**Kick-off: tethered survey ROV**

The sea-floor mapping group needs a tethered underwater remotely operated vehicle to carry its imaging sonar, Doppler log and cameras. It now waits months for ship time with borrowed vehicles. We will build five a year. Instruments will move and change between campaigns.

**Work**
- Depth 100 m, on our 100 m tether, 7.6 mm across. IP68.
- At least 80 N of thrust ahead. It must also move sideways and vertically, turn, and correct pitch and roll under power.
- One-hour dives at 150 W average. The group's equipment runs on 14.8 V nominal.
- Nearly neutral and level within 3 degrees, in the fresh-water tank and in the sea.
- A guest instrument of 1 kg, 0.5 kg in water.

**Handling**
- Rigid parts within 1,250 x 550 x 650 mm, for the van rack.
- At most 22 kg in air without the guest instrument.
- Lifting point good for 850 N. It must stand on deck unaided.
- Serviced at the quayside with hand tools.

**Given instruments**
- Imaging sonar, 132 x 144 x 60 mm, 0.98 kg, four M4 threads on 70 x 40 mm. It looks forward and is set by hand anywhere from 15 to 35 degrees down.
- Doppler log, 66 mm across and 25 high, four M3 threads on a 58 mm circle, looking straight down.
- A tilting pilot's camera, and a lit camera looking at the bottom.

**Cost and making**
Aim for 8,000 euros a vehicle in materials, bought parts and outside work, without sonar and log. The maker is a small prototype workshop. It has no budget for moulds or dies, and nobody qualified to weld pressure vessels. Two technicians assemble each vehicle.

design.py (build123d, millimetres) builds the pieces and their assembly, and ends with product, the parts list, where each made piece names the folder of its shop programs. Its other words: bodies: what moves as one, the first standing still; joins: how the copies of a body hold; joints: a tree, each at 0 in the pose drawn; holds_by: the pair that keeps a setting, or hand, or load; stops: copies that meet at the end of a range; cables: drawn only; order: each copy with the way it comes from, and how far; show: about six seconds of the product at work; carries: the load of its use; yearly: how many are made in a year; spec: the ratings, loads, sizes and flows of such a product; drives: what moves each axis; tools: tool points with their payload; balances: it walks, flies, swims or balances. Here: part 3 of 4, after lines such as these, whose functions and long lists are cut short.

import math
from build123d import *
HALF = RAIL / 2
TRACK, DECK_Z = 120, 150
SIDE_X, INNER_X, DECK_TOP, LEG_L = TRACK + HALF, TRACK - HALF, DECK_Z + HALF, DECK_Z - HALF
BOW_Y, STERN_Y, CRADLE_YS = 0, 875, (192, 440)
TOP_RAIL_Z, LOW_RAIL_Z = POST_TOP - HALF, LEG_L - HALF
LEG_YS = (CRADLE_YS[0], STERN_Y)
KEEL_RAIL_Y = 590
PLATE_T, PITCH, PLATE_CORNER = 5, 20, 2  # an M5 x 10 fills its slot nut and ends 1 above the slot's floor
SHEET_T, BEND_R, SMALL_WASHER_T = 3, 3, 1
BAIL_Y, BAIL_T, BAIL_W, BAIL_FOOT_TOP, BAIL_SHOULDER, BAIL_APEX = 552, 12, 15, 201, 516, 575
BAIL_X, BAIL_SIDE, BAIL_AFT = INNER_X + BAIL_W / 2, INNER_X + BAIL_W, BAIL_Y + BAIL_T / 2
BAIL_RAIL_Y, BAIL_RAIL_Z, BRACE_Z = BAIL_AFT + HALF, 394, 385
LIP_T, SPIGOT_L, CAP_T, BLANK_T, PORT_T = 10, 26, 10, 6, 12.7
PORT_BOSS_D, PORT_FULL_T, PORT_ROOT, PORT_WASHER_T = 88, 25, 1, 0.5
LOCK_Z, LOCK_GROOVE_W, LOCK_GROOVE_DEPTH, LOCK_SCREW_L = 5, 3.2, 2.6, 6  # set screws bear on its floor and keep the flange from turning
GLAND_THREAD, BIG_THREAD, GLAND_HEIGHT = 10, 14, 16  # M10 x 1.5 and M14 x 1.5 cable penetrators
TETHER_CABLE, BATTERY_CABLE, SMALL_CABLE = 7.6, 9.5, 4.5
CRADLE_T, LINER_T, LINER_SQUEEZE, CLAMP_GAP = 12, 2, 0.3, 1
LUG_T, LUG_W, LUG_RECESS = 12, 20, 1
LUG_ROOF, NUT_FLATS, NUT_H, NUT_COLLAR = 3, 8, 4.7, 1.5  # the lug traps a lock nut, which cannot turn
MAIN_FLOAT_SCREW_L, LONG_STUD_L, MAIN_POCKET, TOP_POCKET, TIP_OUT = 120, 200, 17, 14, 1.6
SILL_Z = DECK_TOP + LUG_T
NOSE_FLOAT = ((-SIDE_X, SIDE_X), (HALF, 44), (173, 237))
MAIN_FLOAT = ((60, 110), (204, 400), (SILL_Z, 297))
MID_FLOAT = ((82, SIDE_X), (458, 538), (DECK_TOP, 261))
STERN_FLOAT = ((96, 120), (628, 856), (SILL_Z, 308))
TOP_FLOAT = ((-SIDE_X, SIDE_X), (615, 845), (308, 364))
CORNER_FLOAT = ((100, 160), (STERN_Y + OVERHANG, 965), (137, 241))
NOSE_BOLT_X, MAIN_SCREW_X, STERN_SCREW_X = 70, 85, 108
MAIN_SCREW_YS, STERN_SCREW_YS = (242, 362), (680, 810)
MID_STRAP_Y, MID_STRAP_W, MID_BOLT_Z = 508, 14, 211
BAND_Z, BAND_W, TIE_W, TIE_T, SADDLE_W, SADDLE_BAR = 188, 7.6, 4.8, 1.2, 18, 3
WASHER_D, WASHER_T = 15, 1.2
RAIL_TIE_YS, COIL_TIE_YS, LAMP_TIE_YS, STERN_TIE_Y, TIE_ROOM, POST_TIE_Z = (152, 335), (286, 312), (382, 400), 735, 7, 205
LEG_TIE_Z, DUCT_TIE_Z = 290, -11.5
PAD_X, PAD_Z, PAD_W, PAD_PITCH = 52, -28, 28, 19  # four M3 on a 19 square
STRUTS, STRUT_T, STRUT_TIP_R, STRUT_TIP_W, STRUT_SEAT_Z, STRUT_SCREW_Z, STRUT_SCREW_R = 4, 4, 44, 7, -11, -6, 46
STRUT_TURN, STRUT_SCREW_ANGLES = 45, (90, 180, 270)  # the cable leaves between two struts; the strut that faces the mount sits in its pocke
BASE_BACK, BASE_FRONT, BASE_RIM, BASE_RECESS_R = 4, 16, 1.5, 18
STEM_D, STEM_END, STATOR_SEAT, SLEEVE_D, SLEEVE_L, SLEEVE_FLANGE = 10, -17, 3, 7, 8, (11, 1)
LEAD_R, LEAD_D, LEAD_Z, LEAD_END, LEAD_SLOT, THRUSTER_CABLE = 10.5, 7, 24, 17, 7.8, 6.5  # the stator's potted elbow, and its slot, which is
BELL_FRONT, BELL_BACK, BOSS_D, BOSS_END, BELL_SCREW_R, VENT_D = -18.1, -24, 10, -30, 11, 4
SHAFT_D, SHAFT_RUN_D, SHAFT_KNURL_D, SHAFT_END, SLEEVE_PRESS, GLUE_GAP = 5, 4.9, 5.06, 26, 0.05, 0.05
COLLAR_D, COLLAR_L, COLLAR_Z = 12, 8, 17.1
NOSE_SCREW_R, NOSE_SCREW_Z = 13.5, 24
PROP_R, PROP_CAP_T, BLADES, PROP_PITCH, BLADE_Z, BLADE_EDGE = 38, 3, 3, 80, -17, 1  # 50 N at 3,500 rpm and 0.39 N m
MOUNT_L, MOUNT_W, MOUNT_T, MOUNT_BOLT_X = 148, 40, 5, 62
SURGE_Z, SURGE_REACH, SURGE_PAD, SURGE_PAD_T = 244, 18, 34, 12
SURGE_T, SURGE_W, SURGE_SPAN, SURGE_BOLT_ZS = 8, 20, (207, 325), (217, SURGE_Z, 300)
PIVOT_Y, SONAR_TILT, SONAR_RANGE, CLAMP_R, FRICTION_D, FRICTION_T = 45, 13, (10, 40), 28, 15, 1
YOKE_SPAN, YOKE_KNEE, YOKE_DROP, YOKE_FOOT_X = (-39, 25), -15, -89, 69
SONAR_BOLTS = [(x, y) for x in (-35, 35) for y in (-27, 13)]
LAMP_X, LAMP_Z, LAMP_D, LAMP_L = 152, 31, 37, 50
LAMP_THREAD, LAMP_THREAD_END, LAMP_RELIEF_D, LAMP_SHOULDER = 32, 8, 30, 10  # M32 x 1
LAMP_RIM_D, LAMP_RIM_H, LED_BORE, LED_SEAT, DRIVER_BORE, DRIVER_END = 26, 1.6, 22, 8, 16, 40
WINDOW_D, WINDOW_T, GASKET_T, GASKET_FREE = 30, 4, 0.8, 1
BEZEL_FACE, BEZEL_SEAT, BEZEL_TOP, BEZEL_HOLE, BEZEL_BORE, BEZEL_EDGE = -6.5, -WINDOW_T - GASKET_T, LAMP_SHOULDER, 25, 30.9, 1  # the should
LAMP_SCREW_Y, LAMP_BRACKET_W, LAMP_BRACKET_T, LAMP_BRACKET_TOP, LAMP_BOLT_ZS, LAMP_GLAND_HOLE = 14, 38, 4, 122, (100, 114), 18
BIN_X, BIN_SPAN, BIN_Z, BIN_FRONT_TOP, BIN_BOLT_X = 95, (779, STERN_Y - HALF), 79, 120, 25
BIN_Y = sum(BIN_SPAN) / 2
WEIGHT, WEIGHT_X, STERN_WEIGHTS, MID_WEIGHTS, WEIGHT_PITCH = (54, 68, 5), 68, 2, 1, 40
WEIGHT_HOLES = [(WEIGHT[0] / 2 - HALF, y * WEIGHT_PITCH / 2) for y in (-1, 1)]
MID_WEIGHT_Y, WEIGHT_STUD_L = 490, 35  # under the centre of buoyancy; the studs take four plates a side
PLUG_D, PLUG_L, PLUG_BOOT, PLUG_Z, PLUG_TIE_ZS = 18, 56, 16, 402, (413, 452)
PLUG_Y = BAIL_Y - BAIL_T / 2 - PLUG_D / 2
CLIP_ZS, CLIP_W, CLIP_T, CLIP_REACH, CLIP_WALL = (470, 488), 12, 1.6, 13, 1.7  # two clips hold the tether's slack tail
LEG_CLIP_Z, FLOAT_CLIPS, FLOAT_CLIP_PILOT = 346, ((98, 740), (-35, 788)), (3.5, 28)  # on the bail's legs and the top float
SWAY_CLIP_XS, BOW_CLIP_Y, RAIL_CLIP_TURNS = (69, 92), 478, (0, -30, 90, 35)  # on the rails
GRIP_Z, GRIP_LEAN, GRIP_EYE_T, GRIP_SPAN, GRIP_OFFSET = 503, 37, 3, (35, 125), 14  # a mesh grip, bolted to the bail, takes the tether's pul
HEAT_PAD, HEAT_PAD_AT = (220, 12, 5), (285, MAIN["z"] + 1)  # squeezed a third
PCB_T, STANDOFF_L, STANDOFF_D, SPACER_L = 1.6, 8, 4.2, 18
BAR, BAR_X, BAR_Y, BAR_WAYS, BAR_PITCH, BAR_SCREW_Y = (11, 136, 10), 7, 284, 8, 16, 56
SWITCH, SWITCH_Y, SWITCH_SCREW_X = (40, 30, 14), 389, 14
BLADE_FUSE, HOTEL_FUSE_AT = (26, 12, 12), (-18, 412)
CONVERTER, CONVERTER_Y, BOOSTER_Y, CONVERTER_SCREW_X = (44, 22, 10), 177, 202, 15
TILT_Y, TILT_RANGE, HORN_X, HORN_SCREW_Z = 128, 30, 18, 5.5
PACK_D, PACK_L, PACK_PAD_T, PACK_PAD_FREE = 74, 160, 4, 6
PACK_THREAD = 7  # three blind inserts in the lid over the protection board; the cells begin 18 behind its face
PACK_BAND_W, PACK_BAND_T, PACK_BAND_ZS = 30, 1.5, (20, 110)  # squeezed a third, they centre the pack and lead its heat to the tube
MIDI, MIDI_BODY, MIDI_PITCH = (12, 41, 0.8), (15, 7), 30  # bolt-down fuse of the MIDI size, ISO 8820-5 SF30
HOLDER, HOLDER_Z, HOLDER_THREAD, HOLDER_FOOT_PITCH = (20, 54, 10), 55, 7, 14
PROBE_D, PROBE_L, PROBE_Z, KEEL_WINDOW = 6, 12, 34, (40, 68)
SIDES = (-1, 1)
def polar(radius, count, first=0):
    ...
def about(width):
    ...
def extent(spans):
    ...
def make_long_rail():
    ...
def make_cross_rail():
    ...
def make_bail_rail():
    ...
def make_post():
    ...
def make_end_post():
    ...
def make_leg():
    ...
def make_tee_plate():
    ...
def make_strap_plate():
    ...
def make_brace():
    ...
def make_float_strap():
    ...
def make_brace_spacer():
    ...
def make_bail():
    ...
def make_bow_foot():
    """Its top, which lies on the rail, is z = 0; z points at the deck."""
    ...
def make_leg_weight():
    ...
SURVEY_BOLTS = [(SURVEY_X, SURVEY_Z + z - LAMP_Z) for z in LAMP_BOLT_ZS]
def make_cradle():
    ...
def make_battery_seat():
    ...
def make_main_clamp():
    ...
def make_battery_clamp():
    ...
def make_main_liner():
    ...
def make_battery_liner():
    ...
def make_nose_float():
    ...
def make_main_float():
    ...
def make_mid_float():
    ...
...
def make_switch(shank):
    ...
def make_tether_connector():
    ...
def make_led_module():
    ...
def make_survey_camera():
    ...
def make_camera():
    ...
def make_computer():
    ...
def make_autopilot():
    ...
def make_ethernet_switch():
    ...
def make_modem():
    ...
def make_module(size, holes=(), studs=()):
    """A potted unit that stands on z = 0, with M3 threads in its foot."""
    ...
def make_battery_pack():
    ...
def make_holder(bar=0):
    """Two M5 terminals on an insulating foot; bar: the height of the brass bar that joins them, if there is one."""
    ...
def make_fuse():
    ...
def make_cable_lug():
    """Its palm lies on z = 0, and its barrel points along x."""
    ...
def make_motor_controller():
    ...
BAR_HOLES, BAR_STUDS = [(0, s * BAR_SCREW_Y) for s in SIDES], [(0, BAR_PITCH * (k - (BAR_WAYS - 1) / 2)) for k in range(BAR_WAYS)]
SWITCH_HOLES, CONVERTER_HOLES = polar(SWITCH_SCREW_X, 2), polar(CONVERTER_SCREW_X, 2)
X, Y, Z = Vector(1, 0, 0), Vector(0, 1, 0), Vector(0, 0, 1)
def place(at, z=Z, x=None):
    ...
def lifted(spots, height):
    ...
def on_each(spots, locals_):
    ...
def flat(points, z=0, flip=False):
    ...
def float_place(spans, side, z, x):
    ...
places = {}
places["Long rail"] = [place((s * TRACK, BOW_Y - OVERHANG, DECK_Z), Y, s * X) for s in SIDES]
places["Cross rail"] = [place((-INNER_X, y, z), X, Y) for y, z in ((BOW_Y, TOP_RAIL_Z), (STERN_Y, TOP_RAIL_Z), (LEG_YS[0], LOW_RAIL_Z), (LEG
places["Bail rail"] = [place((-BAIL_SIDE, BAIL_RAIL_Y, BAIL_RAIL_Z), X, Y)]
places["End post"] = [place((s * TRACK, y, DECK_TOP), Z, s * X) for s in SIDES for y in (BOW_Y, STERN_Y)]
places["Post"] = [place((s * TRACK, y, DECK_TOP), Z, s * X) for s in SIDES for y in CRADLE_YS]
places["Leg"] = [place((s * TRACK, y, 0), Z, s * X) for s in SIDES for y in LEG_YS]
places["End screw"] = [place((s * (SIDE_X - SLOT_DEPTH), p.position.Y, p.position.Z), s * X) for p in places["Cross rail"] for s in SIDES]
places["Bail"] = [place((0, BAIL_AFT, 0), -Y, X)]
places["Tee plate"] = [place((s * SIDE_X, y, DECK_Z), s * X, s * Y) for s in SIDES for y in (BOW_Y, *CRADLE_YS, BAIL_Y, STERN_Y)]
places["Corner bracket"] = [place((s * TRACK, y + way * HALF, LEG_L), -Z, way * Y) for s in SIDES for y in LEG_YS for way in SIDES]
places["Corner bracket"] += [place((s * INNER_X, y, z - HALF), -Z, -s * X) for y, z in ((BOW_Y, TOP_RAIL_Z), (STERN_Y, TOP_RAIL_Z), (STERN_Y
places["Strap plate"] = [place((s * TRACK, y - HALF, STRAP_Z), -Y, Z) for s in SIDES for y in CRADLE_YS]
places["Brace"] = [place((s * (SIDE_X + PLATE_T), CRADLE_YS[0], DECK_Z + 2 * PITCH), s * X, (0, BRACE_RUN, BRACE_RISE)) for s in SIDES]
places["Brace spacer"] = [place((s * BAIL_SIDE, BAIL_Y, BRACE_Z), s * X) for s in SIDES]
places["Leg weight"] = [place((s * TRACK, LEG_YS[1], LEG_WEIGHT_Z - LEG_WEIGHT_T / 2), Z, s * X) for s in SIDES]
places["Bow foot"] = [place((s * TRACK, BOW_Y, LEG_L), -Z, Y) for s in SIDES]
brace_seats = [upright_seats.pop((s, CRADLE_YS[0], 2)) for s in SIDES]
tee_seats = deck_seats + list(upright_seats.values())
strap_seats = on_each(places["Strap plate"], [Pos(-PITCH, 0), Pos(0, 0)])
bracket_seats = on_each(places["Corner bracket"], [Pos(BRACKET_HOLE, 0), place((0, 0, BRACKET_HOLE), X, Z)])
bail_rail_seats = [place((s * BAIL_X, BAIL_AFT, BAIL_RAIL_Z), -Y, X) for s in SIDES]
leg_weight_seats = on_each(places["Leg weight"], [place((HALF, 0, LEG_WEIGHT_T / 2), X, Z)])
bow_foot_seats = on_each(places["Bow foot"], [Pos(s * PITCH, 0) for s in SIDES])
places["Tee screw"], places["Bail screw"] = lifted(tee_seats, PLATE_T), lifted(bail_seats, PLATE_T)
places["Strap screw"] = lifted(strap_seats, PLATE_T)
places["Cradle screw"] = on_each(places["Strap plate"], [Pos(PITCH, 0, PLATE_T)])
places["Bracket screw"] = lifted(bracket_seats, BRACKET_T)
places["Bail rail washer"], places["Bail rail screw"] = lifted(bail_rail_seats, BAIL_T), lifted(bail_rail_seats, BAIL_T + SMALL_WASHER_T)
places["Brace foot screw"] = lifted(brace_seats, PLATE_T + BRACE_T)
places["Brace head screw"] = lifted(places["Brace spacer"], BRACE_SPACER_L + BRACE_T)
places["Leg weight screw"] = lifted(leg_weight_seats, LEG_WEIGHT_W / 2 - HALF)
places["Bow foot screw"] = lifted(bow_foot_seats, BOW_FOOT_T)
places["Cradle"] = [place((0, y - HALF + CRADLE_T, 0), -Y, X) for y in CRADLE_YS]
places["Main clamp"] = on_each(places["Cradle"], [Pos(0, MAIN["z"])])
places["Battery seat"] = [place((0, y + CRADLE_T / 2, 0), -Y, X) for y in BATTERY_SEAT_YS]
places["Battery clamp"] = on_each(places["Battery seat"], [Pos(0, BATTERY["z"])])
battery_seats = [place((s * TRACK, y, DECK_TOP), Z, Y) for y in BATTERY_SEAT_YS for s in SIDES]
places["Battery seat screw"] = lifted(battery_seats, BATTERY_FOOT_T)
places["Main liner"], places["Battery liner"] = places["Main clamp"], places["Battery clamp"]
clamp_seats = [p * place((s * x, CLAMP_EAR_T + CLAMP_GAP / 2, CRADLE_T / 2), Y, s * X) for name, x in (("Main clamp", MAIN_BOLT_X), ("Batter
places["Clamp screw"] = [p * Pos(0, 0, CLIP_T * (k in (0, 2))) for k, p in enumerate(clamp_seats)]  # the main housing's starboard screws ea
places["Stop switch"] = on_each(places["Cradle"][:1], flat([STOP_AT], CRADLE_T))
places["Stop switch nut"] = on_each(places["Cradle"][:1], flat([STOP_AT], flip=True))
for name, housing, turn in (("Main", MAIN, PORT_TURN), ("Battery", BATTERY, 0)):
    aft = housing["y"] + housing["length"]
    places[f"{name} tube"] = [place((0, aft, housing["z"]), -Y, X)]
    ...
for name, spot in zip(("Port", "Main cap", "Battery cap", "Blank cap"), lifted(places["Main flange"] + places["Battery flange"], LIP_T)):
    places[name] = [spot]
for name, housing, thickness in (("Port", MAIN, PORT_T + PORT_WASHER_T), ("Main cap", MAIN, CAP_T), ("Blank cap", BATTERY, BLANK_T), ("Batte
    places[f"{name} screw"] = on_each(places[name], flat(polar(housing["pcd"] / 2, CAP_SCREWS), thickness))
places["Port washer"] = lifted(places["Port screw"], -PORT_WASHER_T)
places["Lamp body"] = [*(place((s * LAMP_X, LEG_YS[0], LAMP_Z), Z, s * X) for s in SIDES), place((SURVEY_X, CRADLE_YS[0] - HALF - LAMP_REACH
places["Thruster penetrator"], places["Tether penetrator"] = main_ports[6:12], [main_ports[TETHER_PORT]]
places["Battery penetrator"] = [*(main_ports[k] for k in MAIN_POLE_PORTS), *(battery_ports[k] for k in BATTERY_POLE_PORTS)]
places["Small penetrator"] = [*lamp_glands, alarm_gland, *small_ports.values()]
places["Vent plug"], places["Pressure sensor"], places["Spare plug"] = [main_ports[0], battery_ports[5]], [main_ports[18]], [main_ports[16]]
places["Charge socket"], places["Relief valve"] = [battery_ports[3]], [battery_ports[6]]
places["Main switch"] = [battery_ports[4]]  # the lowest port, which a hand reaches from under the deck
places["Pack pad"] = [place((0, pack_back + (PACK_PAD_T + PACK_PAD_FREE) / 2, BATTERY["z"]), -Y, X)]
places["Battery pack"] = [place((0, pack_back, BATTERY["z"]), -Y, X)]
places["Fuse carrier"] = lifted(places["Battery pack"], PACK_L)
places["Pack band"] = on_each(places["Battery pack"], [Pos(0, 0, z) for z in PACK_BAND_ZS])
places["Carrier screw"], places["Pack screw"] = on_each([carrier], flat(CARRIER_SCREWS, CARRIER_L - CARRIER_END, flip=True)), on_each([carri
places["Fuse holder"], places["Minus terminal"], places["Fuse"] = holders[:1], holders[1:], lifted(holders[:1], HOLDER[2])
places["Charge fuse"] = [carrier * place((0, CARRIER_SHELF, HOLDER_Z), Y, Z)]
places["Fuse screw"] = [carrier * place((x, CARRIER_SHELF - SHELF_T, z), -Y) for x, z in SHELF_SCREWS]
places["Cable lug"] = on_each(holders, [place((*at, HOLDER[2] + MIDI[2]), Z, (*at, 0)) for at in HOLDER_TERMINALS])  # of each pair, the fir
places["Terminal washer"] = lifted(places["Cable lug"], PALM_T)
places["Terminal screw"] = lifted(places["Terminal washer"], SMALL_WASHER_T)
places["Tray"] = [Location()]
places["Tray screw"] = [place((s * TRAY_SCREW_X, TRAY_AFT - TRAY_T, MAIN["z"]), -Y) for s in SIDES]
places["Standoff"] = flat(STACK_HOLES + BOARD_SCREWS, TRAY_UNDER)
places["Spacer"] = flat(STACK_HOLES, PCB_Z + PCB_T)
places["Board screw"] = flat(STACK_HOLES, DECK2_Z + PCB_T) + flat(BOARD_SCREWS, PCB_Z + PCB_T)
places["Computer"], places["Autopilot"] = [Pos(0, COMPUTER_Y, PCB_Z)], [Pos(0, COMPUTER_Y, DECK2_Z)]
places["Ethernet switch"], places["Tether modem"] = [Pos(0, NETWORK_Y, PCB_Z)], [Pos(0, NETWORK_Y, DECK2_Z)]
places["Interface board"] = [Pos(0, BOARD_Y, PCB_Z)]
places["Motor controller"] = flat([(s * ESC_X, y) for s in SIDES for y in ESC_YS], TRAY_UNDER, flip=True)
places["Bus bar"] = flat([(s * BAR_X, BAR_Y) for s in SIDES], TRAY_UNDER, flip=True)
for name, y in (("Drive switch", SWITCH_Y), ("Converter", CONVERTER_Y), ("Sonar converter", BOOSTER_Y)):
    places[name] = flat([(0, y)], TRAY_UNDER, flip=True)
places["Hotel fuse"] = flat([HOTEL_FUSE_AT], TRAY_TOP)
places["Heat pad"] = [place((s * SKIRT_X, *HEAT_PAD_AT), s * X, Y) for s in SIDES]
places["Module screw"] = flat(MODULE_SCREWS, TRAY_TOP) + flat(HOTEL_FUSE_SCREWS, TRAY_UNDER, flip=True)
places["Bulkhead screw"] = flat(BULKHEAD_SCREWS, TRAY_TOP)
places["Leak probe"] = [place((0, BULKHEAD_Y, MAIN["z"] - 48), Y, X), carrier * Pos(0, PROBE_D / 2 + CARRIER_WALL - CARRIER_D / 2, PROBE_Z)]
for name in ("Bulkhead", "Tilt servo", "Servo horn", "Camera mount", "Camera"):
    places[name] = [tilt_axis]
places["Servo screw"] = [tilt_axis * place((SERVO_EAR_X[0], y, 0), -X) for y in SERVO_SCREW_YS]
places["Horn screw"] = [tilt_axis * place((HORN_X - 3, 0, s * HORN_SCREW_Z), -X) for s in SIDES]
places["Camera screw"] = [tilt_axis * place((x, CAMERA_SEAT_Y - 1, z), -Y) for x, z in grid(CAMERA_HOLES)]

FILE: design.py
places["Thruster plate"] = [place((0, BOW_Y - HALF, TOP_RAIL_Z), -Y, X), place((0, STERN_Y + HALF, TOP_RAIL_Z), Y, X), place((PAD_PITCH, BAIL_RAIL_Y, BAIL_RAIL_Z + HALF), Z, X), place((PAD_PITCH, KEEL_RAIL_Y, LEG_L), -Z, X)]
plate_seats = on_each(places["Thruster plate"], [Pos(s * MOUNT_BOLT_X, 0) for s in SIDES])
pads = [place((p * Pos(shift, 0, MOUNT_T)).position, Plane(p).z_dir, nose) for p, shift, nose in zip(places["Thruster plate"], (0, 0, -PAD_PITCH, -PAD_PITCH), (Z, Z, X, X))]
places["Surge mount"] = [place((s * BAIL_SIDE, BAIL_Y, SURGE_Z), s * X, s * Y) for s in SIDES]
pads += [place(p.position, Plane(p).z_dir, -Y) for p in lifted(places["Surge mount"], SURGE_REACH)]
places["Duct"] = on_each(pads, [place((-PAD_Z, 0, PAD_X), X, -Z)])
cores = [p * Rot(0, 0, turn) for p, turn in zip(places["Duct"], (-45, 225, 225, -45, 45, 135))]  # turned to where the cable leaves
for name in ("Thruster base", "Nose cone", "Stator", "Magnet ring", "Rotor bell", "Shaft"):
    places[name] = cores
places["Right propeller"], places["Left propeller"] = cores[::2], cores[1::2]
places["Sleeve bearing"] = on_each(cores, [Pos(0, 0, BASE_FRONT), place((0, 0, STEM_END), -Z)])
places["Collar"], places["Thrust washer"] = lifted(cores, COLLAR_Z), lifted(cores, THRUST_SEAT)
places["Set screw"] = on_each(places["Collar"], [place((0, -SHAFT_RUN_D / 2 - 3, COLLAR_L / 2), -Y)])
places["Propeller screw"] = on_each(cores, flat(polar(BELL_SCREW_R, 2), BELL_BACK - PROP_CAP_T, flip=True))
places["Nose screw"] = on_each(cores, flat(polar(NOSE_SCREW_R, 2), NOSE_SCREW_Z))
places["Strut screw"] = on_each(places["Duct"], [Rot(0, 0, angle) * place((STRUT_SCREW_R, 0, STRUT_SCREW_Z), X) for angle in STRUT_SCREW_ANGLES])
places["Pad insert"] = on_each(pads, flat(PAD_HOLES, flip=True))
places["Pad screw"] = lifted(places["Pad insert"], MOUNT_T - 0.3)
places["Plate screw"] = lifted(plate_seats, MOUNT_T)
places["Mount insert"] = on_each(places["Surge mount"], flat([(0, z - SURGE_Z) for z in SURGE_BOLT_ZS], flip=True))
places["Mount screw"] = lifted(places["Mount insert"], BAIL_W)

# Sonar
yoke = Pos(0, PIVOT_Y, DECK_Z) * Rot(SONAR_TILT, 0, 0)
yoke_seats = [place((s * INNER_X, y, DECK_Z), -s * X, Y) for s in SIDES for y in (PIVOT_Y, PIVOT_Y - CLAMP_R)]
places["Sonar yoke"], places["Friction washer"] = [yoke], yoke_seats
places["Yoke washer"] = lifted(yoke_seats, FRICTION_T + SHEET_T)
places["Yoke screw"] = lifted(places["Yoke washer"], SMALL_WASHER_T)
for name in ("Sonar housing", "Sonar bezel", "Sonar array"):
    places[name] = [yoke * Pos(0, 0, YOKE_DROP + SHEET_T)]
places["Sonar screw"] = on_each([yoke], flat(SONAR_BOLTS, YOKE_DROP, flip=True))

# Lamps and survey camera
places["Lamp bezel"] = places["Lamp window"] = places["Lamp body"]
places["LED module"], places["Survey camera"] = places["Lamp body"][:2], places["Lamp body"][2:]
places["Window gasket"] = lifted(places["Lamp body"], BEZEL_SEAT + GASKET_T / 2)
places["Lamp O-ring"] = lifted(places["Lamp body"], LAMP_RIM_H / 2)
places["Lamp bracket"] = on_each(places["Lamp body"], [Pos(-LAMP_REACH, 0, LAMP_L)])
places["Lamp screw"] = on_each(places["Lamp body"], flat(LAMP_SCREWS, LAMP_L + LAMP_BRACKET_T))
lamp_seats = [place((s * SIDE_X, LEG_YS[0], z), s * X, Z) for s in SIDES for z in LAMP_BOLT_ZS]
places["Lamp bracket washer"] = lifted(lamp_seats + on_each(places["Cradle"][:1], flat(SURVEY_BOLTS, CRADLE_T)), LAMP_BRACKET_T)
places["Lamp bracket screw"], places["Survey bracket screw"] = (lifted(places["Lamp bracket washer"][a:b], SMALL_WASHER_T) for a, b in ((0, 4), (4, 6)))

# Stern tray
places["Stern tray"] = [Pos(0, BIN_Y, BIN_Z)]
bin_seats = [place((s * BIN_BOLT_X, BIN_SPAN[1], LOW_RAIL_Z), -Y, X) for s in SIDES]
places["Stern tray screw"] = lifted(bin_seats, SHEET_T)
places["Doppler log"] = lifted(places["Stern tray"], SHEET_T)
places["Log screw"] = on_each(places["Stern tray"], flat(DVL_SCREWS, flip=True))
weight_stacks = on_each(places["Stern tray"], [place((s * WEIGHT_X, 0, SHEET_T), Z, -s * X) for s in SIDES])
mid_weights = [place((s * INNER_X, MID_WEIGHT_Y, DECK_Z - WEIGHT_HOLES[0][0]), -s * X, Z) for s in SIDES]
weight_seats = [place(p.position, Plane(p).z_dir, Y) for p in on_each(mid_weights, flat(WEIGHT_HOLES))]
places["Trim weight"] = [p for stacks, count in ((weight_stacks, STERN_WEIGHTS), (mid_weights, MID_WEIGHTS)) for k in range(count) for p in lifted(stacks, k * WEIGHT[2])]
places["Weight screw"] = on_each(places["Stern tray"], flat(WEIGHT_BOLTS, flip=True))
places["Weight stud"] = lifted(weight_seats, WEIGHT_STUD_L - PLATE_T)
places["Weight nut"] = on_each(places["Stern tray"], flat(WEIGHT_BOLTS, SHEET_T + STERN_WEIGHTS * WEIGHT[2])) + lifted(weight_seats, MID_WEIGHTS * WEIGHT[2])

# Floats
places["Nose float"] = [float_place(NOSE_FLOAT, 1, -Y, X)]
for name, spans in (("Main float", MAIN_FLOAT), ("Mid float", MID_FLOAT), ("Stern float", STERN_FLOAT)):
    places[name] = [float_place(spans, s, X, Y) for s in SIDES]
places["Top float"] = [float_place(TOP_FLOAT, 1, Z, X)]
places["Corner float"] = [float_place(CORNER_FLOAT, s, -s * Y, s * X) for s in SIDES]
lug_seats = [place((s * TRACK, y, DECK_TOP), Z, Y) for ys in (MAIN_SCREW_YS, STERN_SCREW_YS) for s in SIDES for y in ys]
places["Float lug"] = [place(p.position, Z, (-p.position.X, 0, 0)) for p in lug_seats]
places["Lug screw"] = lifted(lug_seats, LUG_T - LUG_RECESS)
pocket_floors = [Pos(s * x, y, spans[2][1] - depth) for x, ys, spans, depth in ((MAIN_SCREW_X, MAIN_SCREW_YS, MAIN_FLOAT, MAIN_POCKET), (STERN_SCREW_X, STERN_SCREW_YS, TOP_FLOAT, TOP_POCKET))
                 for s in SIDES for y in ys]
trapped_nuts = [place((p.position.X, p.position.Y, SILL_Z - LUG_ROOF), -Z, Plane(lug).y_dir) for p, lug in zip(pocket_floors, places["Float lug"])]
nose_float_seats = [place((s * NOSE_BOLT_X, BOW_Y + HALF, TOP_RAIL_Z), Y, X) for s in SIDES]
mid_strap_seats = [place((s * SIDE_X, MID_STRAP_Y, DECK_Z), s * X, Y) for s in SIDES]
saddle_seats = [place((s * TRACK, STERN_Y + HALF, BAND_Z), Y, Z) for s in SIDES]
places["Float strap"] = [place(p.position, Plane(p).z_dir, Z) for p in mid_strap_seats]
places["Float strap screw"] = lifted(mid_strap_seats, PLATE_T)
places["Mid float screw"] = on_each(places["Float strap"], [Pos(MID_BOLT_Z - DECK_Z, 0, PLATE_T)])
places["Band saddle"] = [place(p.position, Y, X) for p in saddle_seats]
places["Saddle screw"] = lifted(saddle_seats, PLATE_T)
places["Float washer"] = [*pocket_floors, *(place((s * MID_FLOAT[0][0], MID_STRAP_Y, MID_BOLT_Z), -s * X) for s in SIDES),
                          *lifted(nose_float_seats, extent(NOSE_FLOAT)[1]), *(place((s * TRACK, CORNER_FLOAT[1][1], DECK_Z), Y) for s in SIDES)]
for name, a, b in (("Main float screw", 0, 4), ("Nose float screw", 10, 12), ("Corner float screw", 12, 14)):
    places[name] = lifted(places["Float washer"][a:b], WASHER_T)
places["Long stud"] = [Pos(p.position + Z * (LONG_STUD_L - NUT_H - NUT_COLLAR - TIP_OUT)) for p in trapped_nuts[4:]]
places["Jam nut"] = on_each(pocket_floors[4:], [Pos(0, 0, WASHER_T + k * NUT_H) for k in range(2)])
places["Float nut"] = trapped_nuts + lifted(places["Float washer"][8:10], WASHER_T)
places["Float band"] = [place((s * TRACK, CORNER_FLOAT[1][0], BAND_Z), s * Z, s * X) for s in SIDES]

# Tether connector and ties
places["Tether connector"] = [Pos(BAIL_X, PLUG_Y, PLUG_Z)]
places["Black plug tie"], places["Yellow plug tie"] = ([Pos(BAIL_X, PLUG_Y, z)] for z in PLUG_TIE_ZS)
# Clips and ties hold each cable in lengths too short to reach a propeller. The blue lead's wide loop alone is longer:
# it is clipped at both ends, and stands clear by its own stiffness. x points at the cable
leg_seats = [place((s * BAIL_X, BAIL_AFT, LEG_CLIP_Z), Y, -Z) for s in SIDES]
float_seats = [place((*at, TOP_FLOAT[2][1]), Z, way) for at, way in zip(FLOAT_CLIPS, (-X, -Y))]
rail_clip_seats = [place((SWAY_CLIP_XS[0], BAIL_RAIL_Y, BAIL_RAIL_Z - HALF), -Z, -X), place((SWAY_CLIP_XS[1], KEEL_RAIL_Y - HALF, DECK_Z), -Y, -X),
                   place((-SIDE_X, BOW_CLIP_Y, DECK_Z), -X, Y), place((BAIL_X, BAIL_RAIL_Y + HALF, BAIL_RAIL_Z), Y, -X)]
rail_clips = [seat * Rot(0, 0, turn) for seat, turn in zip(rail_clip_seats, RAIL_CLIP_TURNS)]
places["Tether clip"] = [*(place((BAIL_SIDE, BAIL_Y, z), X, Y) for z in CLIP_ZS), leg_seats[0], rail_clips[3], *float_seats]
places["Cable clip"], places["Small clip"] = [*rail_clips[:3], leg_seats[1], clamp_seats[0]], [clamp_seats[2]]
places["Tether clip screw"] = lifted(places["Tether clip"][:2] + leg_seats, CLIP_T)
places["Float clip screw"], places["Clip washer"] = lifted(float_seats, CLIP_T), lifted(rail_clip_seats, CLIP_T)
places["Rail clip screw"] = lifted(places["Clip washer"], SMALL_WASHER_T)
places["Tether grip"] = [place((BAIL_X, BAIL_AFT, GRIP_Z), Y, (-math.sin(math.radians(GRIP_LEAN)), 0, math.cos(math.radians(GRIP_LEAN))))]
places["Grip washer"] = lifted(places["Tether grip"], GRIP_EYE_T)
places["Grip screw"] = lifted(places["Grip washer"], SMALL_WASHER_T)
places["Post tie"] = [place((-TRACK, STERN_Y, POST_TIE_Z), -Z, -X)]
places["Rail tie"] = [*(place((-TRACK, y, DECK_Z), Y, -X) for y in RAIL_TIE_YS), place((-TRACK, COIL_TIE_YS[0], DECK_Z), Y, -Z)]
places["Leg tie"] = [place((-BAIL_X, BAIL_Y, LEG_TIE_Z), -Z, -X)]
places["Duct tie"] = [core * place((0, 0, DUCT_TIE_Z), -s * Z, -s * X) for s, core in zip(SIDES, cores[4:])]
# Rail, place, direction along the rail and direction to the cable
TIED = [("Long rail-1", (-TRACK, STERN_TIE_Y, DECK_Z), -Y, X), ("Bail rail-1", (-101, BAIL_RAIL_Y, BAIL_RAIL_Z), -X, Y), ("Cross rail-3", (80, LEG_YS[0], LOW_RAIL_Z), X, -Z),
        ("Long rail-1", (-TRACK, LAMP_TIE_YS[1], DECK_Z), Y, -Z), ("Long rail-2", (TRACK, STERN_TIE_Y, DECK_Z), -Y, -X), ("Long rail-1", (-TRACK, COIL_TIE_YS[1], DECK_Z), -Y, -Z),
        ("Long rail-1", (-TRACK, LAMP_TIE_YS[0], DECK_Z), -Y, X)]
places["Cable tie"] = [place(*spot) for _, *spot in TIED]

places["Slot nut"] = [*tee_seats, *brace_seats, *strap_seats, *bracket_seats, *bail_rail_seats, *leg_weight_seats, *plate_seats, *yoke_seats, *lamp_seats,
                      *bin_seats, *lug_seats, *nose_float_seats, *mid_strap_seats, *saddle_seats, *battery_seats, *weight_seats, *rail_clip_seats, *bow_foot_seats]


def stand(name, piece):
    return [spot * piece for spot in places[name]]


if __name__ == "__main__":
    assembly = Compound(children=[
        *stand("Long rail", make_long_rail()),  # Long rail
        *stand("Cross rail", make_cross_rail()),  # Cross rail
        *stand("Bail rail", make_bail_rail()),  # Bail rail
        *stand("End post", make_end_post()),  # End post
        *stand("Post", make_post()),  # Post
        *stand("Leg", make_leg()),  # Leg
        *stand("Bail", make_bail()),  # Bail
        *stand("Tee plate", make_tee_plate()),  # Tee plate
        *stand("Strap plate", make_strap_plate()),  # Strap plate
        *stand("Brace", make_brace()),  # Brace
        *stand("Brace spacer", make_brace_spacer()),  # Brace spacer
        *stand("Leg weight", make_leg_weight()),  # Leg weight
        *stand("Bow foot", make_bow_foot()),  # Bow foot
        *stand("Cradle", make_cradle()),  # Cradle
        *stand("Battery seat", make_battery_seat()),  # Battery seat
        *stand("Main clamp", make_main_clamp()),  # Main clamp
        *stand("Battery clamp", make_battery_clamp()),  # Battery clamp
        *stand("Main liner", make_main_liner()),  # Main liner
        *stand("Battery liner", make_battery_liner()),  # Battery liner
        *stand("Main tube", make_main_tube()),  # Main tube
        *stand("Battery tube", make_battery_tube()),  # Battery tube
        *stand("Main flange", make_main_flange()),  # Main flange
        *stand("Battery flange", make_battery_flange()),  # Battery flange
        *stand("Port", make_port()),  # Port
        *stand("Main cap", make_main_cap()),  # Main cap
        *stand("Battery cap", make_battery_cap()),  # Battery cap
        *stand("Blank cap", make_blank_cap()),  # Blank cap
        *stand("Pack pad", make_pack_pad()),  # Pack pad
        *stand("Fuse carrier", make_fuse_carrier()),  # Fuse carrier
        *stand("Tray", make_tray()),  # Tray
        *stand("Bulkhead", make_bulkhead()),  # Bulkhead
        *stand("Camera mount", make_camera_mount()),  # Camera mount
        *stand("Interface board", make_interface_board()),  # Interface board
        *stand("Duct", make_duct()),  # Duct
        *stand("Thruster base", make_thruster_base()),  # Thruster base
        *stand("Nose cone", make_nose_cone()),  # Nose cone
        *stand("Right propeller", make_right_propeller()),  # Right propeller
        *stand("Left propeller", make_left_propeller()),  # Left propeller
        *stand("Rotor bell", make_rotor_bell()),  # Rotor bell
        *stand("Shaft", make_shaft()),  # Shaft
        *stand("Collar", make_collar()),  # Collar
        *stand("Thrust washer", make_thrust_washer()),  # Thrust washer

        *stand("Thruster plate", make_thruster_plate()),  # Thruster plate
        *stand("Surge mount", make_surge_mount()),  # Surge mount
        *stand("Sonar yoke", make_sonar_yoke()),  # Sonar yoke
        *stand("Lamp body", make_lamp_body()),  # Lamp body
        *stand("Lamp bezel", make_lamp_bezel()),  # Lamp bezel
        *stand("Lamp bracket", make_lamp_bracket()),  # Lamp bracket
        *stand("Stern tray", make_stern_tray()),  # Stern tray
        *stand("Trim weight", make_trim_weight()),  # Trim weight
        *stand("Nose float", make_nose_float()),  # Nose float
        *stand("Main float", make_main_float()),  # Main float
        *stand("Mid float", make_mid_float()),  # Mid float
        *stand("Stern float", make_stern_float()),  # Stern float
        *stand("Top float", make_top_float()),  # Top float
        *stand("Corner float", make_corner_float()),  # Corner float
        *stand("Float lug", make_float_lug()),  # Float lug
        *stand("Float strap", make_float_strap()),  # Float strap
        *stand("Band saddle", make_band_saddle()),  # Band saddle
        *stand("Slot nut", make_slot_nut()),  # Slot nut
        *stand("Corner bracket", make_corner_bracket()),  # Corner bracket
        *stand("Float washer", make_sleeve(WASHER_D, 5.3, 0, WASHER_T)),  # Float washer
        *stand("Friction washer", make_sleeve(FRICTION_D, 5.3, 0, FRICTION_T)),  # Friction washer
        *stand("Spacer", make_spacer()),  # Spacer
        *stand("Float band", make_float_band()),  # Float band
        *stand("Rail tie", make_rail_tie()),  # Rail tie
        *stand("Cable tie", make_rail_tie()),  # Cable tie
        *stand("Post tie", make_post_tie()),  # Post tie
        *stand("Black plug tie", make_plug_tie()),  # Black plug tie
        *stand("Yellow plug tie", make_plug_tie()),  # Yellow plug tie
        *stand("Leg tie", make_leg_tie()),  # Leg tie
        *stand("Duct tie", make_duct_tie()),  # Duct tie
        *stand("Stator", make_stator()),  # Stator
        *stand("Magnet ring", make_magnet_ring()),  # Magnet ring
        *stand("Sleeve bearing", make_sleeve_bearing()),  # Sleeve bearing
        *stand("Tilt servo", make_servo()),  # Tilt servo
        *stand("Servo horn", make_servo_horn()),  # Servo horn
        *stand("Camera", make_camera()),  # Camera
        *stand("Survey camera", make_survey_camera()),  # Survey camera
        *stand("Sonar housing", make_sonar_housing()),  # Sonar housing
        *stand("Sonar bezel", make_sonar_bezel()),  # Sonar bezel
        *stand("Sonar array", make_sonar_array()),  # Sonar array
        *stand("Doppler log", make_doppler_log()),  # Doppler log
        *stand("LED module", make_led_module()),  # LED module
        *stand("Lamp window", make_sleeve(WINDOW_D, 0, -WINDOW_T, 0)),  # Lamp window
        *stand("Thruster penetrator", make_penetrator(THRUSTER_CABLE)),  # Thruster penetrator
        *stand("Tether penetrator", make_penetrator(TETHER_CABLE, BIG_THREAD)),  # Tether penetrator
        *stand("Battery penetrator", make_penetrator(BATTERY_CABLE, BIG_THREAD)),  # Battery penetrator
        *stand("Tether clip", make_clip(TETHER_CABLE)),  # Tether clip
        *stand("Cable clip", make_clip(THRUSTER_CABLE)),  # Cable clip
        *stand("Small clip", make_clip(SMALL_CABLE)),  # Small clip
        *stand("Tether grip", make_tether_grip()),  # Tether grip
        *stand("Window gasket", make_sleeve(WINDOW_D, BEZEL_HOLE, *about(GASKET_FREE))),  # Window gasket
        *stand("Small penetrator", make_penetrator(SMALL_CABLE)),  # Small penetrator
        *stand("Vent plug", make_bulkhead_plug(CAP_T + 1)),  # Vent plug
        *stand("Relief valve", make_bulkhead_plug(CAP_T + 1)),  # Relief valve
        *stand("Spare plug", make_bulkhead_plug(CAP_T + 1)),  # Spare plug
        *stand("Charge socket", make_charge_socket()),  # Charge socket
        *stand("Pressure sensor", make_bulkhead_plug(CAP_T + 8)),  # Pressure sensor
        *stand("Stop switch", make_switch(CRADLE_T + 8)),  # Stop switch
        *stand("Main switch", make_switch(CAP_T + 1)),  # Main switch
        *stand("Tether connector", make_tether_connector()),  # Tether connector
        *stand("Battery pack", make_battery_pack()),  # Battery pack
        *stand("Pack band", make_sleeve(PACK_D + 2 * PACK_BAND_T, PACK_D, 0, PACK_BAND_W)),  # Pack band
        *stand("Fuse", make_fuse()),  # Fuse
        *stand("Fuse holder", make_holder()),  # Fuse holder
        *stand("Minus terminal", make_holder(MIDI[2])),  # Minus terminal
        *stand("Cable lug", make_cable_lug()),  # Cable lug
        *stand("Charge fuse", make_module(BLADE_FUSE, BLADE_FUSE_HOLES)),  # Charge fuse
        *stand("Hotel fuse", make_module(BLADE_FUSE, BLADE_FUSE_HOLES)),  # Hotel fuse
        *stand("Heat pad", make_module(HEAT_PAD)),  # Heat pad
        *stand("Drive switch", make_module(SWITCH, SWITCH_HOLES)),  # Drive switch
        *stand("Converter", make_module(CONVERTER, CONVERTER_HOLES)),  # Converter
        *stand("Sonar converter", make_module(CONVERTER, CONVERTER_HOLES)),  # Sonar converter
        *stand("Bus bar", make_module(BAR, BAR_HOLES, BAR_STUDS)),  # Bus bar
        *stand("Motor controller", make_motor_controller()),  # Motor controller
        *stand("Computer", make_computer()),  # Computer
        *stand("Autopilot", make_autopilot()),  # Autopilot
        *stand("Ethernet switch", make_ethernet_switch()),  # Ethernet switch
        *stand("Tether modem", make_modem()),  # Tether modem
        *stand("Leak probe", make_sleeve(PROBE_D, 0, 0, PROBE_L)),  # Leak probe
        *stand("End screw", make_cap_screw(5, 25)),  # End screw
        *stand("Bracket screw", make_button_screw(5, 8)),  # Bracket screw
        *stand("Stern tray screw", make_button_screw(5, 8)),  # Stern tray screw
        *stand("Rail clip screw", make_button_screw(5, 8)),  # Rail clip screw
        *stand("Tee screw", make_button_screw(5, 10)),  # Tee screw
        *stand("Strap screw", make_button_screw(5, 10)),  # Strap screw
        *stand("Plate screw", make_button_screw(5, 10)),  # Plate screw
        *stand("Lamp bracket screw", make_button_screw(5, 10)),  # Lamp bracket screw
        *stand("Float strap screw", make_button_screw(5, 10)),  # Float strap screw
        *stand("Saddle screw", make_button_screw(5, 10)),  # Saddle screw
        *stand("Yoke screw", make_button_screw(5, 10)),  # Yoke screw
        *stand("Leg weight screw", make_button_screw(5, 12)),  # Leg weight screw
        *stand("Tether clip screw", make_button_screw(5, 12)),  # Tether clip screw
        *stand("Brace foot screw", make_button_screw(5, 14)),  # Brace foot screw
        *stand("Battery seat screw", make_button_screw(5, 14)),  # Battery seat screw
        *stand("Cradle screw", make_button_screw(5, 16)),  # Cradle screw
        *stand("Bow foot screw", make_button_screw(5, 16)),  # Bow foot screw
        *stand("Bail screw", make_button_screw(5, 16)),  # Bail screw
        *stand("Survey bracket screw", make_button_screw(5, 16)),  # Survey bracket screw
        *stand("Grip screw", make_button_screw(5, 16)),  # Grip screw
        *stand("Bail rail screw", make_button_screw(5, 18)),  # Bail rail screw
        *stand("Mount screw", make_button_screw(5, 20)),  # Mount screw
        *stand("Brace head screw", make_button_screw(5, 25)),  # Brace head screw
        *stand("Weight screw", make_button_screw(5, 30)),  # Weight screw
        *stand("Terminal screw", make_cap_screw(5, 10)),  # Terminal screw
        *stand("Main float screw", make_cap_screw(5, MAIN_FLOAT_SCREW_L)),  # Main float screw
        *stand("Mid float screw", make_cap_screw(5, 65)),  # Mid float screw
        *stand("Nose float screw", make_cap_screw(5, 40)),  # Nose float screw
        *stand("Corner float screw", make_cap_screw(5, 70)),  # Corner float screw
        *stand("Lug screw", make_countersunk_screw(5, 16)),  # Lug screw
        *stand("Clamp screw", make_button_screw(4, 20)),  # Clamp screw
        *stand("Sonar screw", make_button_screw(4, 10)),  # Sonar screw
        *stand("Propeller screw", make_button_screw(3, 8)),  # Propeller screw
        *stand("Log screw", make_button_screw(3, 8)),  # Log screw
        *stand("Fuse screw", make_button_screw(3, 8)),  # Fuse screw
        *stand("Module screw", make_button_screw(3, 8)),  # Module screw
        *stand("Lamp screw", make_button_screw(3, 10)),  # Lamp screw
        *stand("Port screw", make_cap_screw(3, 18)),  # Port screw
        *stand("Main cap screw", make_cap_screw(3, 16)),  # Main cap screw
        *stand("Battery cap screw", make_cap_screw(3, 16)),  # Battery cap screw
        *stand("Blank cap screw", make_cap_screw(3, 12)),  # Blank cap screw
        *stand("Carrier screw", make_cap_screw(3, 10)),  # Carrier screw
        *stand("Pack screw", make_cap_screw(3, 10)),  # Pack screw
        *stand("Tray screw", make_cap_screw(3, 8)),  # Tray screw
        *stand("Board screw", make_cap_screw(2.5, 6)),  # Board screw
        *stand("Horn screw", make_cap_screw(2, 6)),  # Horn screw
        *stand("Pad screw", make_countersunk_screw(3, 10)),  # Pad screw
        *stand("Set screw", make_set_screw(3)),  # Set screw
        *stand("Main lock screw", make_set_screw(LOCK_SCREW_L)),  # Main lock screw
        *stand("Battery lock screw", make_set_screw(LOCK_SCREW_L)),  # Battery lock screw
        *stand("Float clip screw", make_tapping_screw(4.8, 25)),  # Float clip screw
        *stand("Strut screw", make_tapping_screw(2.9, 9.5)),  # Strut screw
        *stand("Bulkhead screw", make_tapping_screw(2.9, 9.5)),  # Bulkhead screw
        *stand("Nose screw", make_tapping_screw(2.9, 16)),  # Nose screw
        *stand("Servo screw", make_tapping_screw(2.2, 9.5)),  # Servo screw
        *stand("Camera screw", make_tapping_screw(2.2, 6.5)),  # Camera screw
        *stand("Long stud", make_sleeve(5, 0, -LONG_STUD_L, 0)),  # Long stud
        *stand("Weight stud", make_sleeve(5, 0, -WEIGHT_STUD_L, 0)),  # Weight stud
        *stand("Jam nut", make_nut(5, NUT_FLATS, NUT_H)),  # Jam nut
        *stand("Float nut", make_nut(5, NUT_FLATS, NUT_H, NUT_COLLAR)),  # Float nut
        *stand("Weight nut", make_nut(5, NUT_FLATS, NUT_H, NUT_COLLAR)),  # Weight nut
        *stand("Stop switch nut", make_nut(10, 16, 5)),  # Stop switch nut
        *stand("Bail rail washer", make_sleeve(10, 5.3, 0, SMALL_WASHER_T)),  # Bail rail washer
        *stand("Yoke washer", make_sleeve(10, 5.3, 0, SMALL_WASHER_T)),  # Yoke washer
        *stand("Grip washer", make_sleeve(10, 5.3, 0, SMALL_WASHER_T)),  # Grip washer
        *stand("Lamp bracket washer", make_sleeve(10, 5.3, 0, SMALL_WASHER_T)),  # Lamp bracket washer
        *stand("Clip washer", make_sleeve(10, 5.3, 0, SMALL_WASHER_T)),  # Clip washer
        *stand("Terminal washer", make_sleeve(10, 5.3, 0, SMALL_WASHER_T)),  # Terminal washer
        *stand("Port washer", make_sleeve(7, 3.2, 0, PORT_WASHER_T)),  # Port washer
        *stand("Pad insert", make_sleeve(4, 3, -6, 0)),  # Pad insert
        *stand("Mount insert", make_sleeve(6, 5, -8, 0)),  # Mount insert
        *stand("Standoff", make_sleeve(STANDOFF_D, 2.5, 0, STANDOFF_L)),  # Standoff
        *stand("Main O-ring", make_o_ring(102, 3)),  # Main O-ring
        *stand("Battery O-ring", make_o_ring(72, 3)),  # Battery O-ring
        *stand("Main face ring", make_o_ring(94, 2)),  # Main face ring
        *stand("Battery face ring", make_o_ring(62, 2)),  # Battery face ring
        *stand("Lamp O-ring", make_o_ring(26, 2)),  # Lamp O-ring
    ])


# ---- Materials and bought parts
ALUMINIUM, SHEET_ALLOY, RAIL_ALLOY, STAINLESS, ACETAL = "aluminium 6061-T6", "aluminium 5052-H32", "aluminium 6063-T6", "stainless steel 316", "acetal (POM)"
CLEAR_ANODISED, BLACK_ANODISED, BLACK_PLASTIC, YELLOW, DARK_BLUE = "aluminium", "#1c1d20 anodised aluminium", "black plastic", "#e3cd1c paint", "#27356e plastic"
MOTOR = "frameless brushless outrunner motor 2814, flooded: potted stator of 9 teeth, ring of 12 magnets, 0.019 N m/A, 16 V 420 W"
SERVO, SONAR = "micro servo with metal gears, 5 V, 0.2 N m", "multibeam imaging sonar 900 kHz, 12 to 32 V 20 W"
THREAD_PITCH = {2: 0.4, 2.5: 0.45, 3: 0.5, 4: 0.7, 5: 0.8, 10: 1.5, 14: 1.5, 32: 1}


def thread(d, start, end, male=False):
    return {"male": male, "d": d, "pitch": THREAD_PITCH[d], "from": start, "to": end}


def foot_threads(d, points, depth):
    return [thread(d, (*at, 0), (*at, depth)) for at in points]


def made(name, material, finish, *threads):
    return {name: {"folder": name.lower().replace(" ", "_"), "material": material, "finish": finish, **({"threads": threads} if threads else {})}}


def unit(what, finish, grams, *threads, **more):
    return {"bought": what, "finish": finish, "grams": grams, **({"threads": threads} if threads else {}), **more}


def standard(what, *names):
    return {name: {"bought": what} for name in names}


def stainless(what, *names):
    return {name: {"bought": what, "material": STAINLESS, "finish": "stainless steel"} for name in names}


GLAND, BIG_GLAND = (thread(d, (0, 0, 0), (0, 0, -CAP_T - 1), male=True) for d in (GLAND_THREAD, BIG_THREAD))
SWITCH_THREAD = thread(GLAND_THREAD, (0, 0, 0), (0, 0, -CRADLE_T - 8), male=True)


def holder_threads(top):
    return [*foot_threads(3, HOLDER_FEET, 6), *(thread(5, (*at, top), (*at, HOLDER[2] - HOLDER_THREAD)) for at in HOLDER_TERMINALS)]


pieces = {
    # Frame
    **made("Long rail", RAIL_ALLOY, CLEAR_ANODISED),
    **made("Cross rail", RAIL_ALLOY, CLEAR_ANODISED),
    **made("Bail rail", RAIL_ALLOY, CLEAR_ANODISED),
    **made("End post", RAIL_ALLOY, CLEAR_ANODISED),
    **made("Post", RAIL_ALLOY, CLEAR_ANODISED),
    **made("Leg", RAIL_ALLOY, CLEAR_ANODISED),
    **made("Bail", ALUMINIUM, CLEAR_ANODISED),
    **made("Tee plate", ALUMINIUM, CLEAR_ANODISED),
    **made("Strap plate", ALUMINIUM, CLEAR_ANODISED),
    **made("Brace", ALUMINIUM, CLEAR_ANODISED),
    **made("Brace spacer", ALUMINIUM, CLEAR_ANODISED),
    **made("Leg weight", STAINLESS, "#9aa0a4 paint"),  # the paint parts it from the aluminium leg
    **made("Bow foot", "PA12", BLACK_PLASTIC),
    **made("Cradle", ACETAL, BLACK_PLASTIC),
    **made("Battery seat", ACETAL, BLACK_PLASTIC),
    **made("Main clamp", ACETAL, BLACK_PLASTIC),
    **made("Battery clamp", ACETAL, BLACK_PLASTIC),
    **made("Main liner", "rubber EPDM", "black rubber"),
    **made("Battery liner", "rubber EPDM", "black rubber"),
    # Housings
    **made("Main tube", ALUMINIUM, "#39414d anodised aluminium"),
    **made("Battery tube", ALUMINIUM, BLACK_ANODISED),
    **made("Main flange", ALUMINIUM, BLACK_ANODISED),
    **made("Battery flange", ACETAL, BLACK_PLASTIC),
    **made("Port", "acrylic", "clear"),
    **made("Main cap", ALUMINIUM, BLACK_ANODISED),
    **made("Battery cap", ALUMINIUM, BLACK_ANODISED),
    **made("Blank cap", ALUMINIUM, BLACK_ANODISED),
    **made("Pack pad", "foam", "dark grey foam"),
    **made("Fuse carrier", "PA12", BLACK_PLASTIC),
    **made("Tray", SHEET_ALLOY, "aluminium"),
    **made("Bulkhead", "PA12", "#a8a060 plastic"),
    **made("Camera mount", "PA12", BLACK_PLASTIC),
    **made("Interface board", "FR4", "green"),
    # Thrusters
    **made("Duct", "PA12", BLACK_PLASTIC),
    **made("Thruster base", "PA12", BLACK_PLASTIC),
    **made("Nose cone", "PA12", BLACK_PLASTIC),
    **made("Right propeller", "PA12", DARK_BLUE),
    **made("Left propeller", "PA12", DARK_BLUE),
    **made("Rotor bell", ALUMINIUM, BLACK_ANODISED),
    **made("Shaft", STAINLESS, "stainless steel"),
    **made("Collar", STAINLESS, "stainless steel"),
    **made("Thrust washer", STAINLESS, "stainless steel"),
    **made("Thruster plate", "PA12", BLACK_PLASTIC),
    **made("Surge mount", "PA12", BLACK_PLASTIC),
    # Instrument mounts
    **made("Sonar yoke", SHEET_ALLOY, CLEAR_ANODISED),
    **made("Lamp body", ALUMINIUM, BLACK_ANODISED, thread(LAMP_THREAD, (0, 0, LAMP_RIM_H), (0, 0, LAMP_THREAD_END), male=True)),
    **made("Lamp bezel", ALUMINIUM, BLACK_ANODISED, thread(LAMP_THREAD, (0, 0, BEZEL_TOP), (0, 0, 0))),
    **made("Lamp bracket", SHEET_ALLOY, CLEAR_ANODISED),
    **made("Stern tray", SHEET_ALLOY, BLACK_ANODISED),
    **made("Trim weight", STAINLESS, "black paint"),
    **made("Nose float", "foam", YELLOW),
    **made("Main float", "foam", YELLOW),
    **made("Mid float", "foam", YELLOW),
    **made("Stern float", "foam", YELLOW),
    **made("Top float", "foam", YELLOW),
    **made("Corner float", "foam", YELLOW),
    **made("Float lug", "PA12", BLACK_PLASTIC),
    **made("Float strap", ALUMINIUM, BLACK_ANODISED),
    **made("Band saddle", "PA12", BLACK_PLASTIC),
    # Bought units
    "Slot nut": unit("spring-ball slot nut M5, 20 series slot 6", "stainless steel", 2.8, thread(5, (0, 0, NUT_TOP), (0, 0, NUT_BOTTOM)), material=STAINLESS),
    "Corner bracket": unit("corner bracket 20 x 20, 20 series", CLEAR_ANODISED, 6, material=ALUMINIUM),
    "Float washer": unit("large washer ISO 7093, 5.3 x 15 x 1.2", "stainless steel", 1.5, material=STAINLESS),
    "Friction washer": unit("large nylon washer 5.3 x 15 x 1, self-adhesive", "white plastic", 0.2, material="PA6"),
    "Spacer": unit("hexagon spacer M2.5 x 18, male and female", "brass", 2.6, thread(2.5, (0, 0, 0), (0, 0, -6), male=True), thread(2.5, (0, 0, SPACER_L), (0, 0, SPACER_L - 7))),
    "Float band": unit("cable tie 7.6 x 300", BLACK_PLASTIC, 3, material="PA6", flexible=True),
    "Rail tie": unit("cable tie 4.8 x 120", "#4f9a4a plastic", 1, material="PA6", flexible=True),
    "Cable tie": unit("cable tie 4.8 x 120", BLACK_PLASTIC, 1, material="PA6", flexible=True),
    "Post tie": unit("cable tie 4.8 x 200", "#e6d21e plastic", 1.5, material="PA6", flexible=True),
    "Black plug tie": unit("cable tie 4.8 x 140", BLACK_PLASTIC, 1, material="PA6", flexible=True),
    "Yellow plug tie": unit("cable tie 4.8 x 140", "#e6d21e plastic", 1, material="PA6", flexible=True),
    "Leg tie": unit("cable tie 4.8 x 140", BLACK_PLASTIC, 1, material="PA6", flexible=True),
    "Duct tie": unit("cable tie 4.8 x 370", BLACK_PLASTIC, 2.5, material="PA6", flexible=True),
    "Stator": unit(MOTOR, "#2c5a46 plastic", 55),
    "Magnet ring": unit(MOTOR, "blackened steel", 42),
    "Sleeve bearing": unit("flanged sleeve bearing 5 x 7 x 8, water-lubricated polymer, grooved flange", "#d8d0a8 plastic", 0.3, material=ACETAL),
    "Tilt servo": unit(SERVO, BLACK_PLASTIC, 12),
    "Servo horn": unit(SERVO, "aluminium", 2, *(thread(2, (HORN_X, 0, s * HORN_SCREW_Z), (HORN_X + 3.5, 0, s * HORN_SCREW_Z)) for s in SIDES)),
    "Camera": unit("low-light USB camera module 25 x 24, 5 V 1 W", BLACK_PLASTIC, 12),
    "Survey camera": unit("low-light USB pencil camera module 15 x 31, 5 V 1 W", BLACK_PLASTIC, 10),
    "Sonar housing": unit(SONAR, BLACK_ANODISED, 640, *foot_threads(4, SONAR_BOLTS, 8)),
    "Sonar bezel": unit(SONAR, "#3f9bd8 anodised aluminium", 80),
    "Sonar array": unit(SONAR, BLACK_PLASTIC, 260),
    "Doppler log": unit("Doppler velocity log 66 x 25, 10 to 30 V 4 W", BLACK_PLASTIC, 170, *foot_threads(3, DVL_SCREWS, 7)),
    "LED module": unit("LED module with constant-current driver, 10 to 20 V 15 W", "white plastic", 7),
    "Lamp window": unit("borosilicate window 30 x 4", "clear", 6, material="glass"),
    "Thruster penetrator": unit("cable gland penetrator M10 for 6.5 mm cable, with O-ring", "#b02a20 anodised aluminium", 8, GLAND),
    "Tether penetrator": unit("cable gland penetrator M14 for 7.6 mm cable, with O-ring", BLACK_ANODISED, 14, BIG_GLAND),
    "Battery penetrator": unit("cable gland penetrator M14 for 9.5 mm cable, with O-ring", BLACK_ANODISED, 13, BIG_GLAND),
    "Tether clip": unit("rubber-lined P-clip 7 x 12, DIN 3016", "stainless steel", 5, material=STAINLESS),
    "Cable clip": unit("rubber-lined P-clip 6 x 12, DIN 3016", "blackened steel", 5, material=STAINLESS),
    "Small clip": unit("rubber-lined P-clip 4 x 12, DIN 3016", "blackened steel", 4, material=STAINLESS),
    "Tether grip": unit("stainless mesh cable grip with an offset eye, for 6 to 9 mm cable, 2 kN", "blackened steel", 18, material=STAINLESS),
    "Window gasket": unit("flat gasket 25 x 30 x 1", "black rubber", 0.3, material="rubber EPDM"),
    "Small penetrator": unit("cable gland penetrator M10 for 4.5 mm cable, with O-ring", "#5a6890 anodised aluminium", 9, GLAND),
    "Vent plug": unit("vent and vacuum test plug M10, with O-rings", BLACK_ANODISED, 8, GLAND),
    "Relief valve": unit("pressure relief valve M10, opens outward at 0.7 bar, with O-ring", BLACK_ANODISED, 10, GLAND),
    "Spare plug": unit("blanking plug M10, with O-ring", BLACK_ANODISED, 8, GLAND),
    "Charge socket": unit("wet-mate bulkhead socket M10, 2 poles 10 A, with O-ring and dummy plug", "black rubber", 22, GLAND),
    "Pressure sensor": unit("pressure sensor 30 bar M10, with O-ring, 5 V", "#b02a20 anodised aluminium", 10, GLAND),
    "Stop switch": unit("sealed stop switch M10, reed contact with a pull-off magnet key, 24 V 0.5 A", "#c0281e plastic", 12, SWITCH_THREAD),
    "Main switch": unit("sealed bulkhead on/off switch M10 with twist knob and O-ring, 24 V 5 A", BLACK_PLASTIC, 12, GLAND),
    "Tether connector": unit("in-line subsea connector, 8 pins, mated pair", "#b8b4a0 plastic", 45),
    "Battery pack": unit("lithium-ion battery pack 14.8 V 16 Ah 180 A, 4S4P of 45 A cells 21700, with balancing protection board, thermistor, on/off input, charge input and alarm contact", "#2a5fb0 plastic", 1200,
                         *(thread(3, (*at, PACK_L), (*at, PACK_L - PACK_THREAD)) for at in PACK_SCREWS)),
    "Fuse": unit("bolt-down MIDI fuse 150 A 32 V, ISO 8820-5 SF30", BLACK_PLASTIC, 4),
    "Fuse holder": unit("MIDI fuse holder with two M5 terminals, 200 A", BLACK_PLASTIC, 18, *holder_threads(HOLDER[2])),
    "Minus terminal": unit("insulated terminal block, two M5 terminals on one brass bar, 200 A", BLACK_PLASTIC, 24, *holder_threads(HOLDER[2] + MIDI[2])),
    "Cable lug": unit("tinned copper crimp lug 25 mm2, M5", "tin", 10, material="copper"),
    "Hotel fuse": unit("mini blade fuse 10 A 32 V in its holder", BLACK_PLASTIC, 6, *foot_threads(3, BLADE_FUSE_HOLES, 6)),
    "Charge fuse": unit("mini blade fuse 10 A 32 V in its holder", BLACK_PLASTIC, 6, *foot_threads(3, BLADE_FUSE_HOLES, 6)),
    "Heat pad": unit("graphite-over-foam thermal pad for sliding contact, 220 x 12 x 5, 3 W/mK, self-adhesive", "dark grey foam", 4, material="foam"),
    "Pack band": unit("graphite-over-foam thermal pad for sliding contact, 235 x 30 x 1.5, 3 W/mK, self-adhesive", "dark grey foam", 3, material="foam"),
    "Drive switch": unit("solid-state power switch 30 V 180 A with current sensor", BLACK_PLASTIC, 38, *foot_threads(3, SWITCH_HOLES, 6)),
    "Converter": unit("DC-DC converter, 7 to 26 V in, 5 V 6 A out", BLACK_PLASTIC, 20, *foot_threads(3, CONVERTER_HOLES, 6)),
    "Sonar converter": unit("DC-DC step-up converter, 8 to 20 V in, 24 V 30 W out", BLACK_PLASTIC, 20, *foot_threads(3, CONVERTER_HOLES, 6)),
    "Bus bar": unit("insulated terminal bus bar, 8 ways, 180 A", "brass", 55, *foot_threads(3, BAR_HOLES, 6)),
    "Motor controller": unit("brushless speed controller ESC, 7 to 26 V 30 A, reversible, with bullet sockets", "#2a5fb0 plastic", 16),
    "Computer": unit("single-board computer 85 x 56 with heat sink, 5 V 5 W", "green plastic", 50),
    "Autopilot": unit("autopilot board 65 x 56 with inertial unit and 16 PWM outputs, 5 V 1 W", "#2a5fb0 plastic", 25),
    "Ethernet switch": unit("Ethernet switch module 45 x 45, 5 ports, 5 to 60 V 1 W", "#2a5fb0 plastic", 16),
    "Tether modem": unit("power-line tether modem module 45 x 45, 7 to 28 V 2 W", "green plastic", 22),
    "Leak probe": unit("leak sensor probe, sponge tip", "#2a5fb0 plastic", 1),
    # Standard parts. The screws are A4 stainless and set in threadlocker, which also keeps the water out of bare aluminium threads;
    # lock screws and those at the port and in the sonar's yoke take insulating paste instead, and those in plastics nothing
    **stainless("ISO4762 M5x25", "End screw"),
    **stainless("ISO7380 M5x8", "Bracket screw", "Stern tray screw", "Rail clip screw"),
    **stainless("ISO7380 M5x10", "Tee screw", "Strap screw", "Plate screw", "Lamp bracket screw", "Float strap screw", "Saddle screw", "Yoke screw"),
    **stainless("ISO7380 M5x12", "Leg weight screw", "Tether clip screw"),
    **stainless("ISO7380 M5x14", "Brace foot screw", "Battery seat screw"),
    **stainless("ISO7380 M5x16", "Cradle screw", "Bow foot screw", "Bail screw", "Survey bracket screw", "Grip screw"),
    **stainless("ISO7380 M5x18", "Bail rail screw"),
    **stainless("ISO7380 M5x20", "Mount screw"),
    **stainless("ISO7380 M5x25", "Brace head screw"),
    **stainless("ISO7380 M5x30", "Weight screw"),
    **stainless("ISO4762 M5x10", "Terminal screw"),
    **stainless(f"ISO4762 M5x{MAIN_FLOAT_SCREW_L}", "Main float screw"),
    **stainless("ISO4762 M5x65", "Mid float screw"),
    **stainless("ISO4762 M5x40", "Nose float screw"),
    **stainless("ISO4762 M5x70", "Corner float screw"),
    **stainless("ISO10642 M5x16", "Lug screw"),
    **stainless("ISO7380 M4x20", "Clamp screw"),
    **stainless("ISO7380 M4x10", "Sonar screw"),
    **stainless("ISO7380 M3x8", "Propeller screw", "Log screw", "Fuse screw", "Module screw"),
    **stainless("ISO7380 M3x10", "Lamp screw"),
    **stainless("ISO4762 M3x18", "Port screw"),
    **stainless("ISO4762 M3x16", "Main cap screw", "Battery cap screw"),
    **stainless("ISO4762 M3x12", "Blank cap screw"),
    **stainless("ISO4762 M3x10", "Carrier screw", "Pack screw"),
    **stainless("ISO4762 M3x8", "Tray screw"),
    **stainless("ISO4762 M2.5x6", "Board screw"),
    **stainless("ISO4762 M2x6", "Horn screw"),
    **stainless("ISO10642 M3x10", "Pad screw"),
    **stainless("ISO4026 M3x3", "Set screw"),
    **stainless("ISO4026 M3x6", "Main lock screw", "Battery lock screw"),
    **stainless("TAPPING 4.8x25", "Float clip screw"),
    **stainless("TAPPING 2.9x9.5", "Strut screw", "Bulkhead screw"),
    **stainless("TAPPING 2.9x16", "Nose screw"),
    **stainless("TAPPING 2.2x9.5", "Servo screw"),
    **stainless("TAPPING 2.2x6.5", "Camera screw"),
    **stainless(f"ROD M5x{LONG_STUD_L}", "Long stud"),
    **stainless("ROD M5x35", "Weight stud"),
    **stainless("ISO4032 M5", "Jam nut"),
    **stainless("ISO7040 M5", "Float nut", "Weight nut"),
    **stainless("ISO4035 M10", "Stop switch nut"),
    **stainless("ISO7089 M5", "Bail rail washer", "Yoke washer", "Grip washer", "Lamp bracket washer", "Clip washer", "Terminal washer"),
    "Port washer": {"bought": "NYLON M3", "material": "PA6", "finish": "white plastic"},
    **standard("INSERT M3x6", "Pad insert"),
    **standard("INSERT M5x8", "Mount insert"),
    **stainless("STANDOFF M2.5x8", "Standoff"),
    **standard("ORING 102x3", "Main O-ring"),
    **standard("ORING 72x3", "Battery O-ring"),
    **standard("ORING 94x2", "Main face ring"),
    **standard("ORING 62x2", "Battery face ring"),
    **standard("ORING 26x2", "Lamp O-ring"),
}

# ---- Order of assembly
def copies(name, which=None):
    return [f"{name}-{k + 1}" for k in (range(len(places[name])) if which is None else which)]


def share(name, k, among):
    """The numbers of the copies that belong to the k-th of several like groups."""
    each = len(places[name]) // among
    return range(k * each, (k + 1) * each)
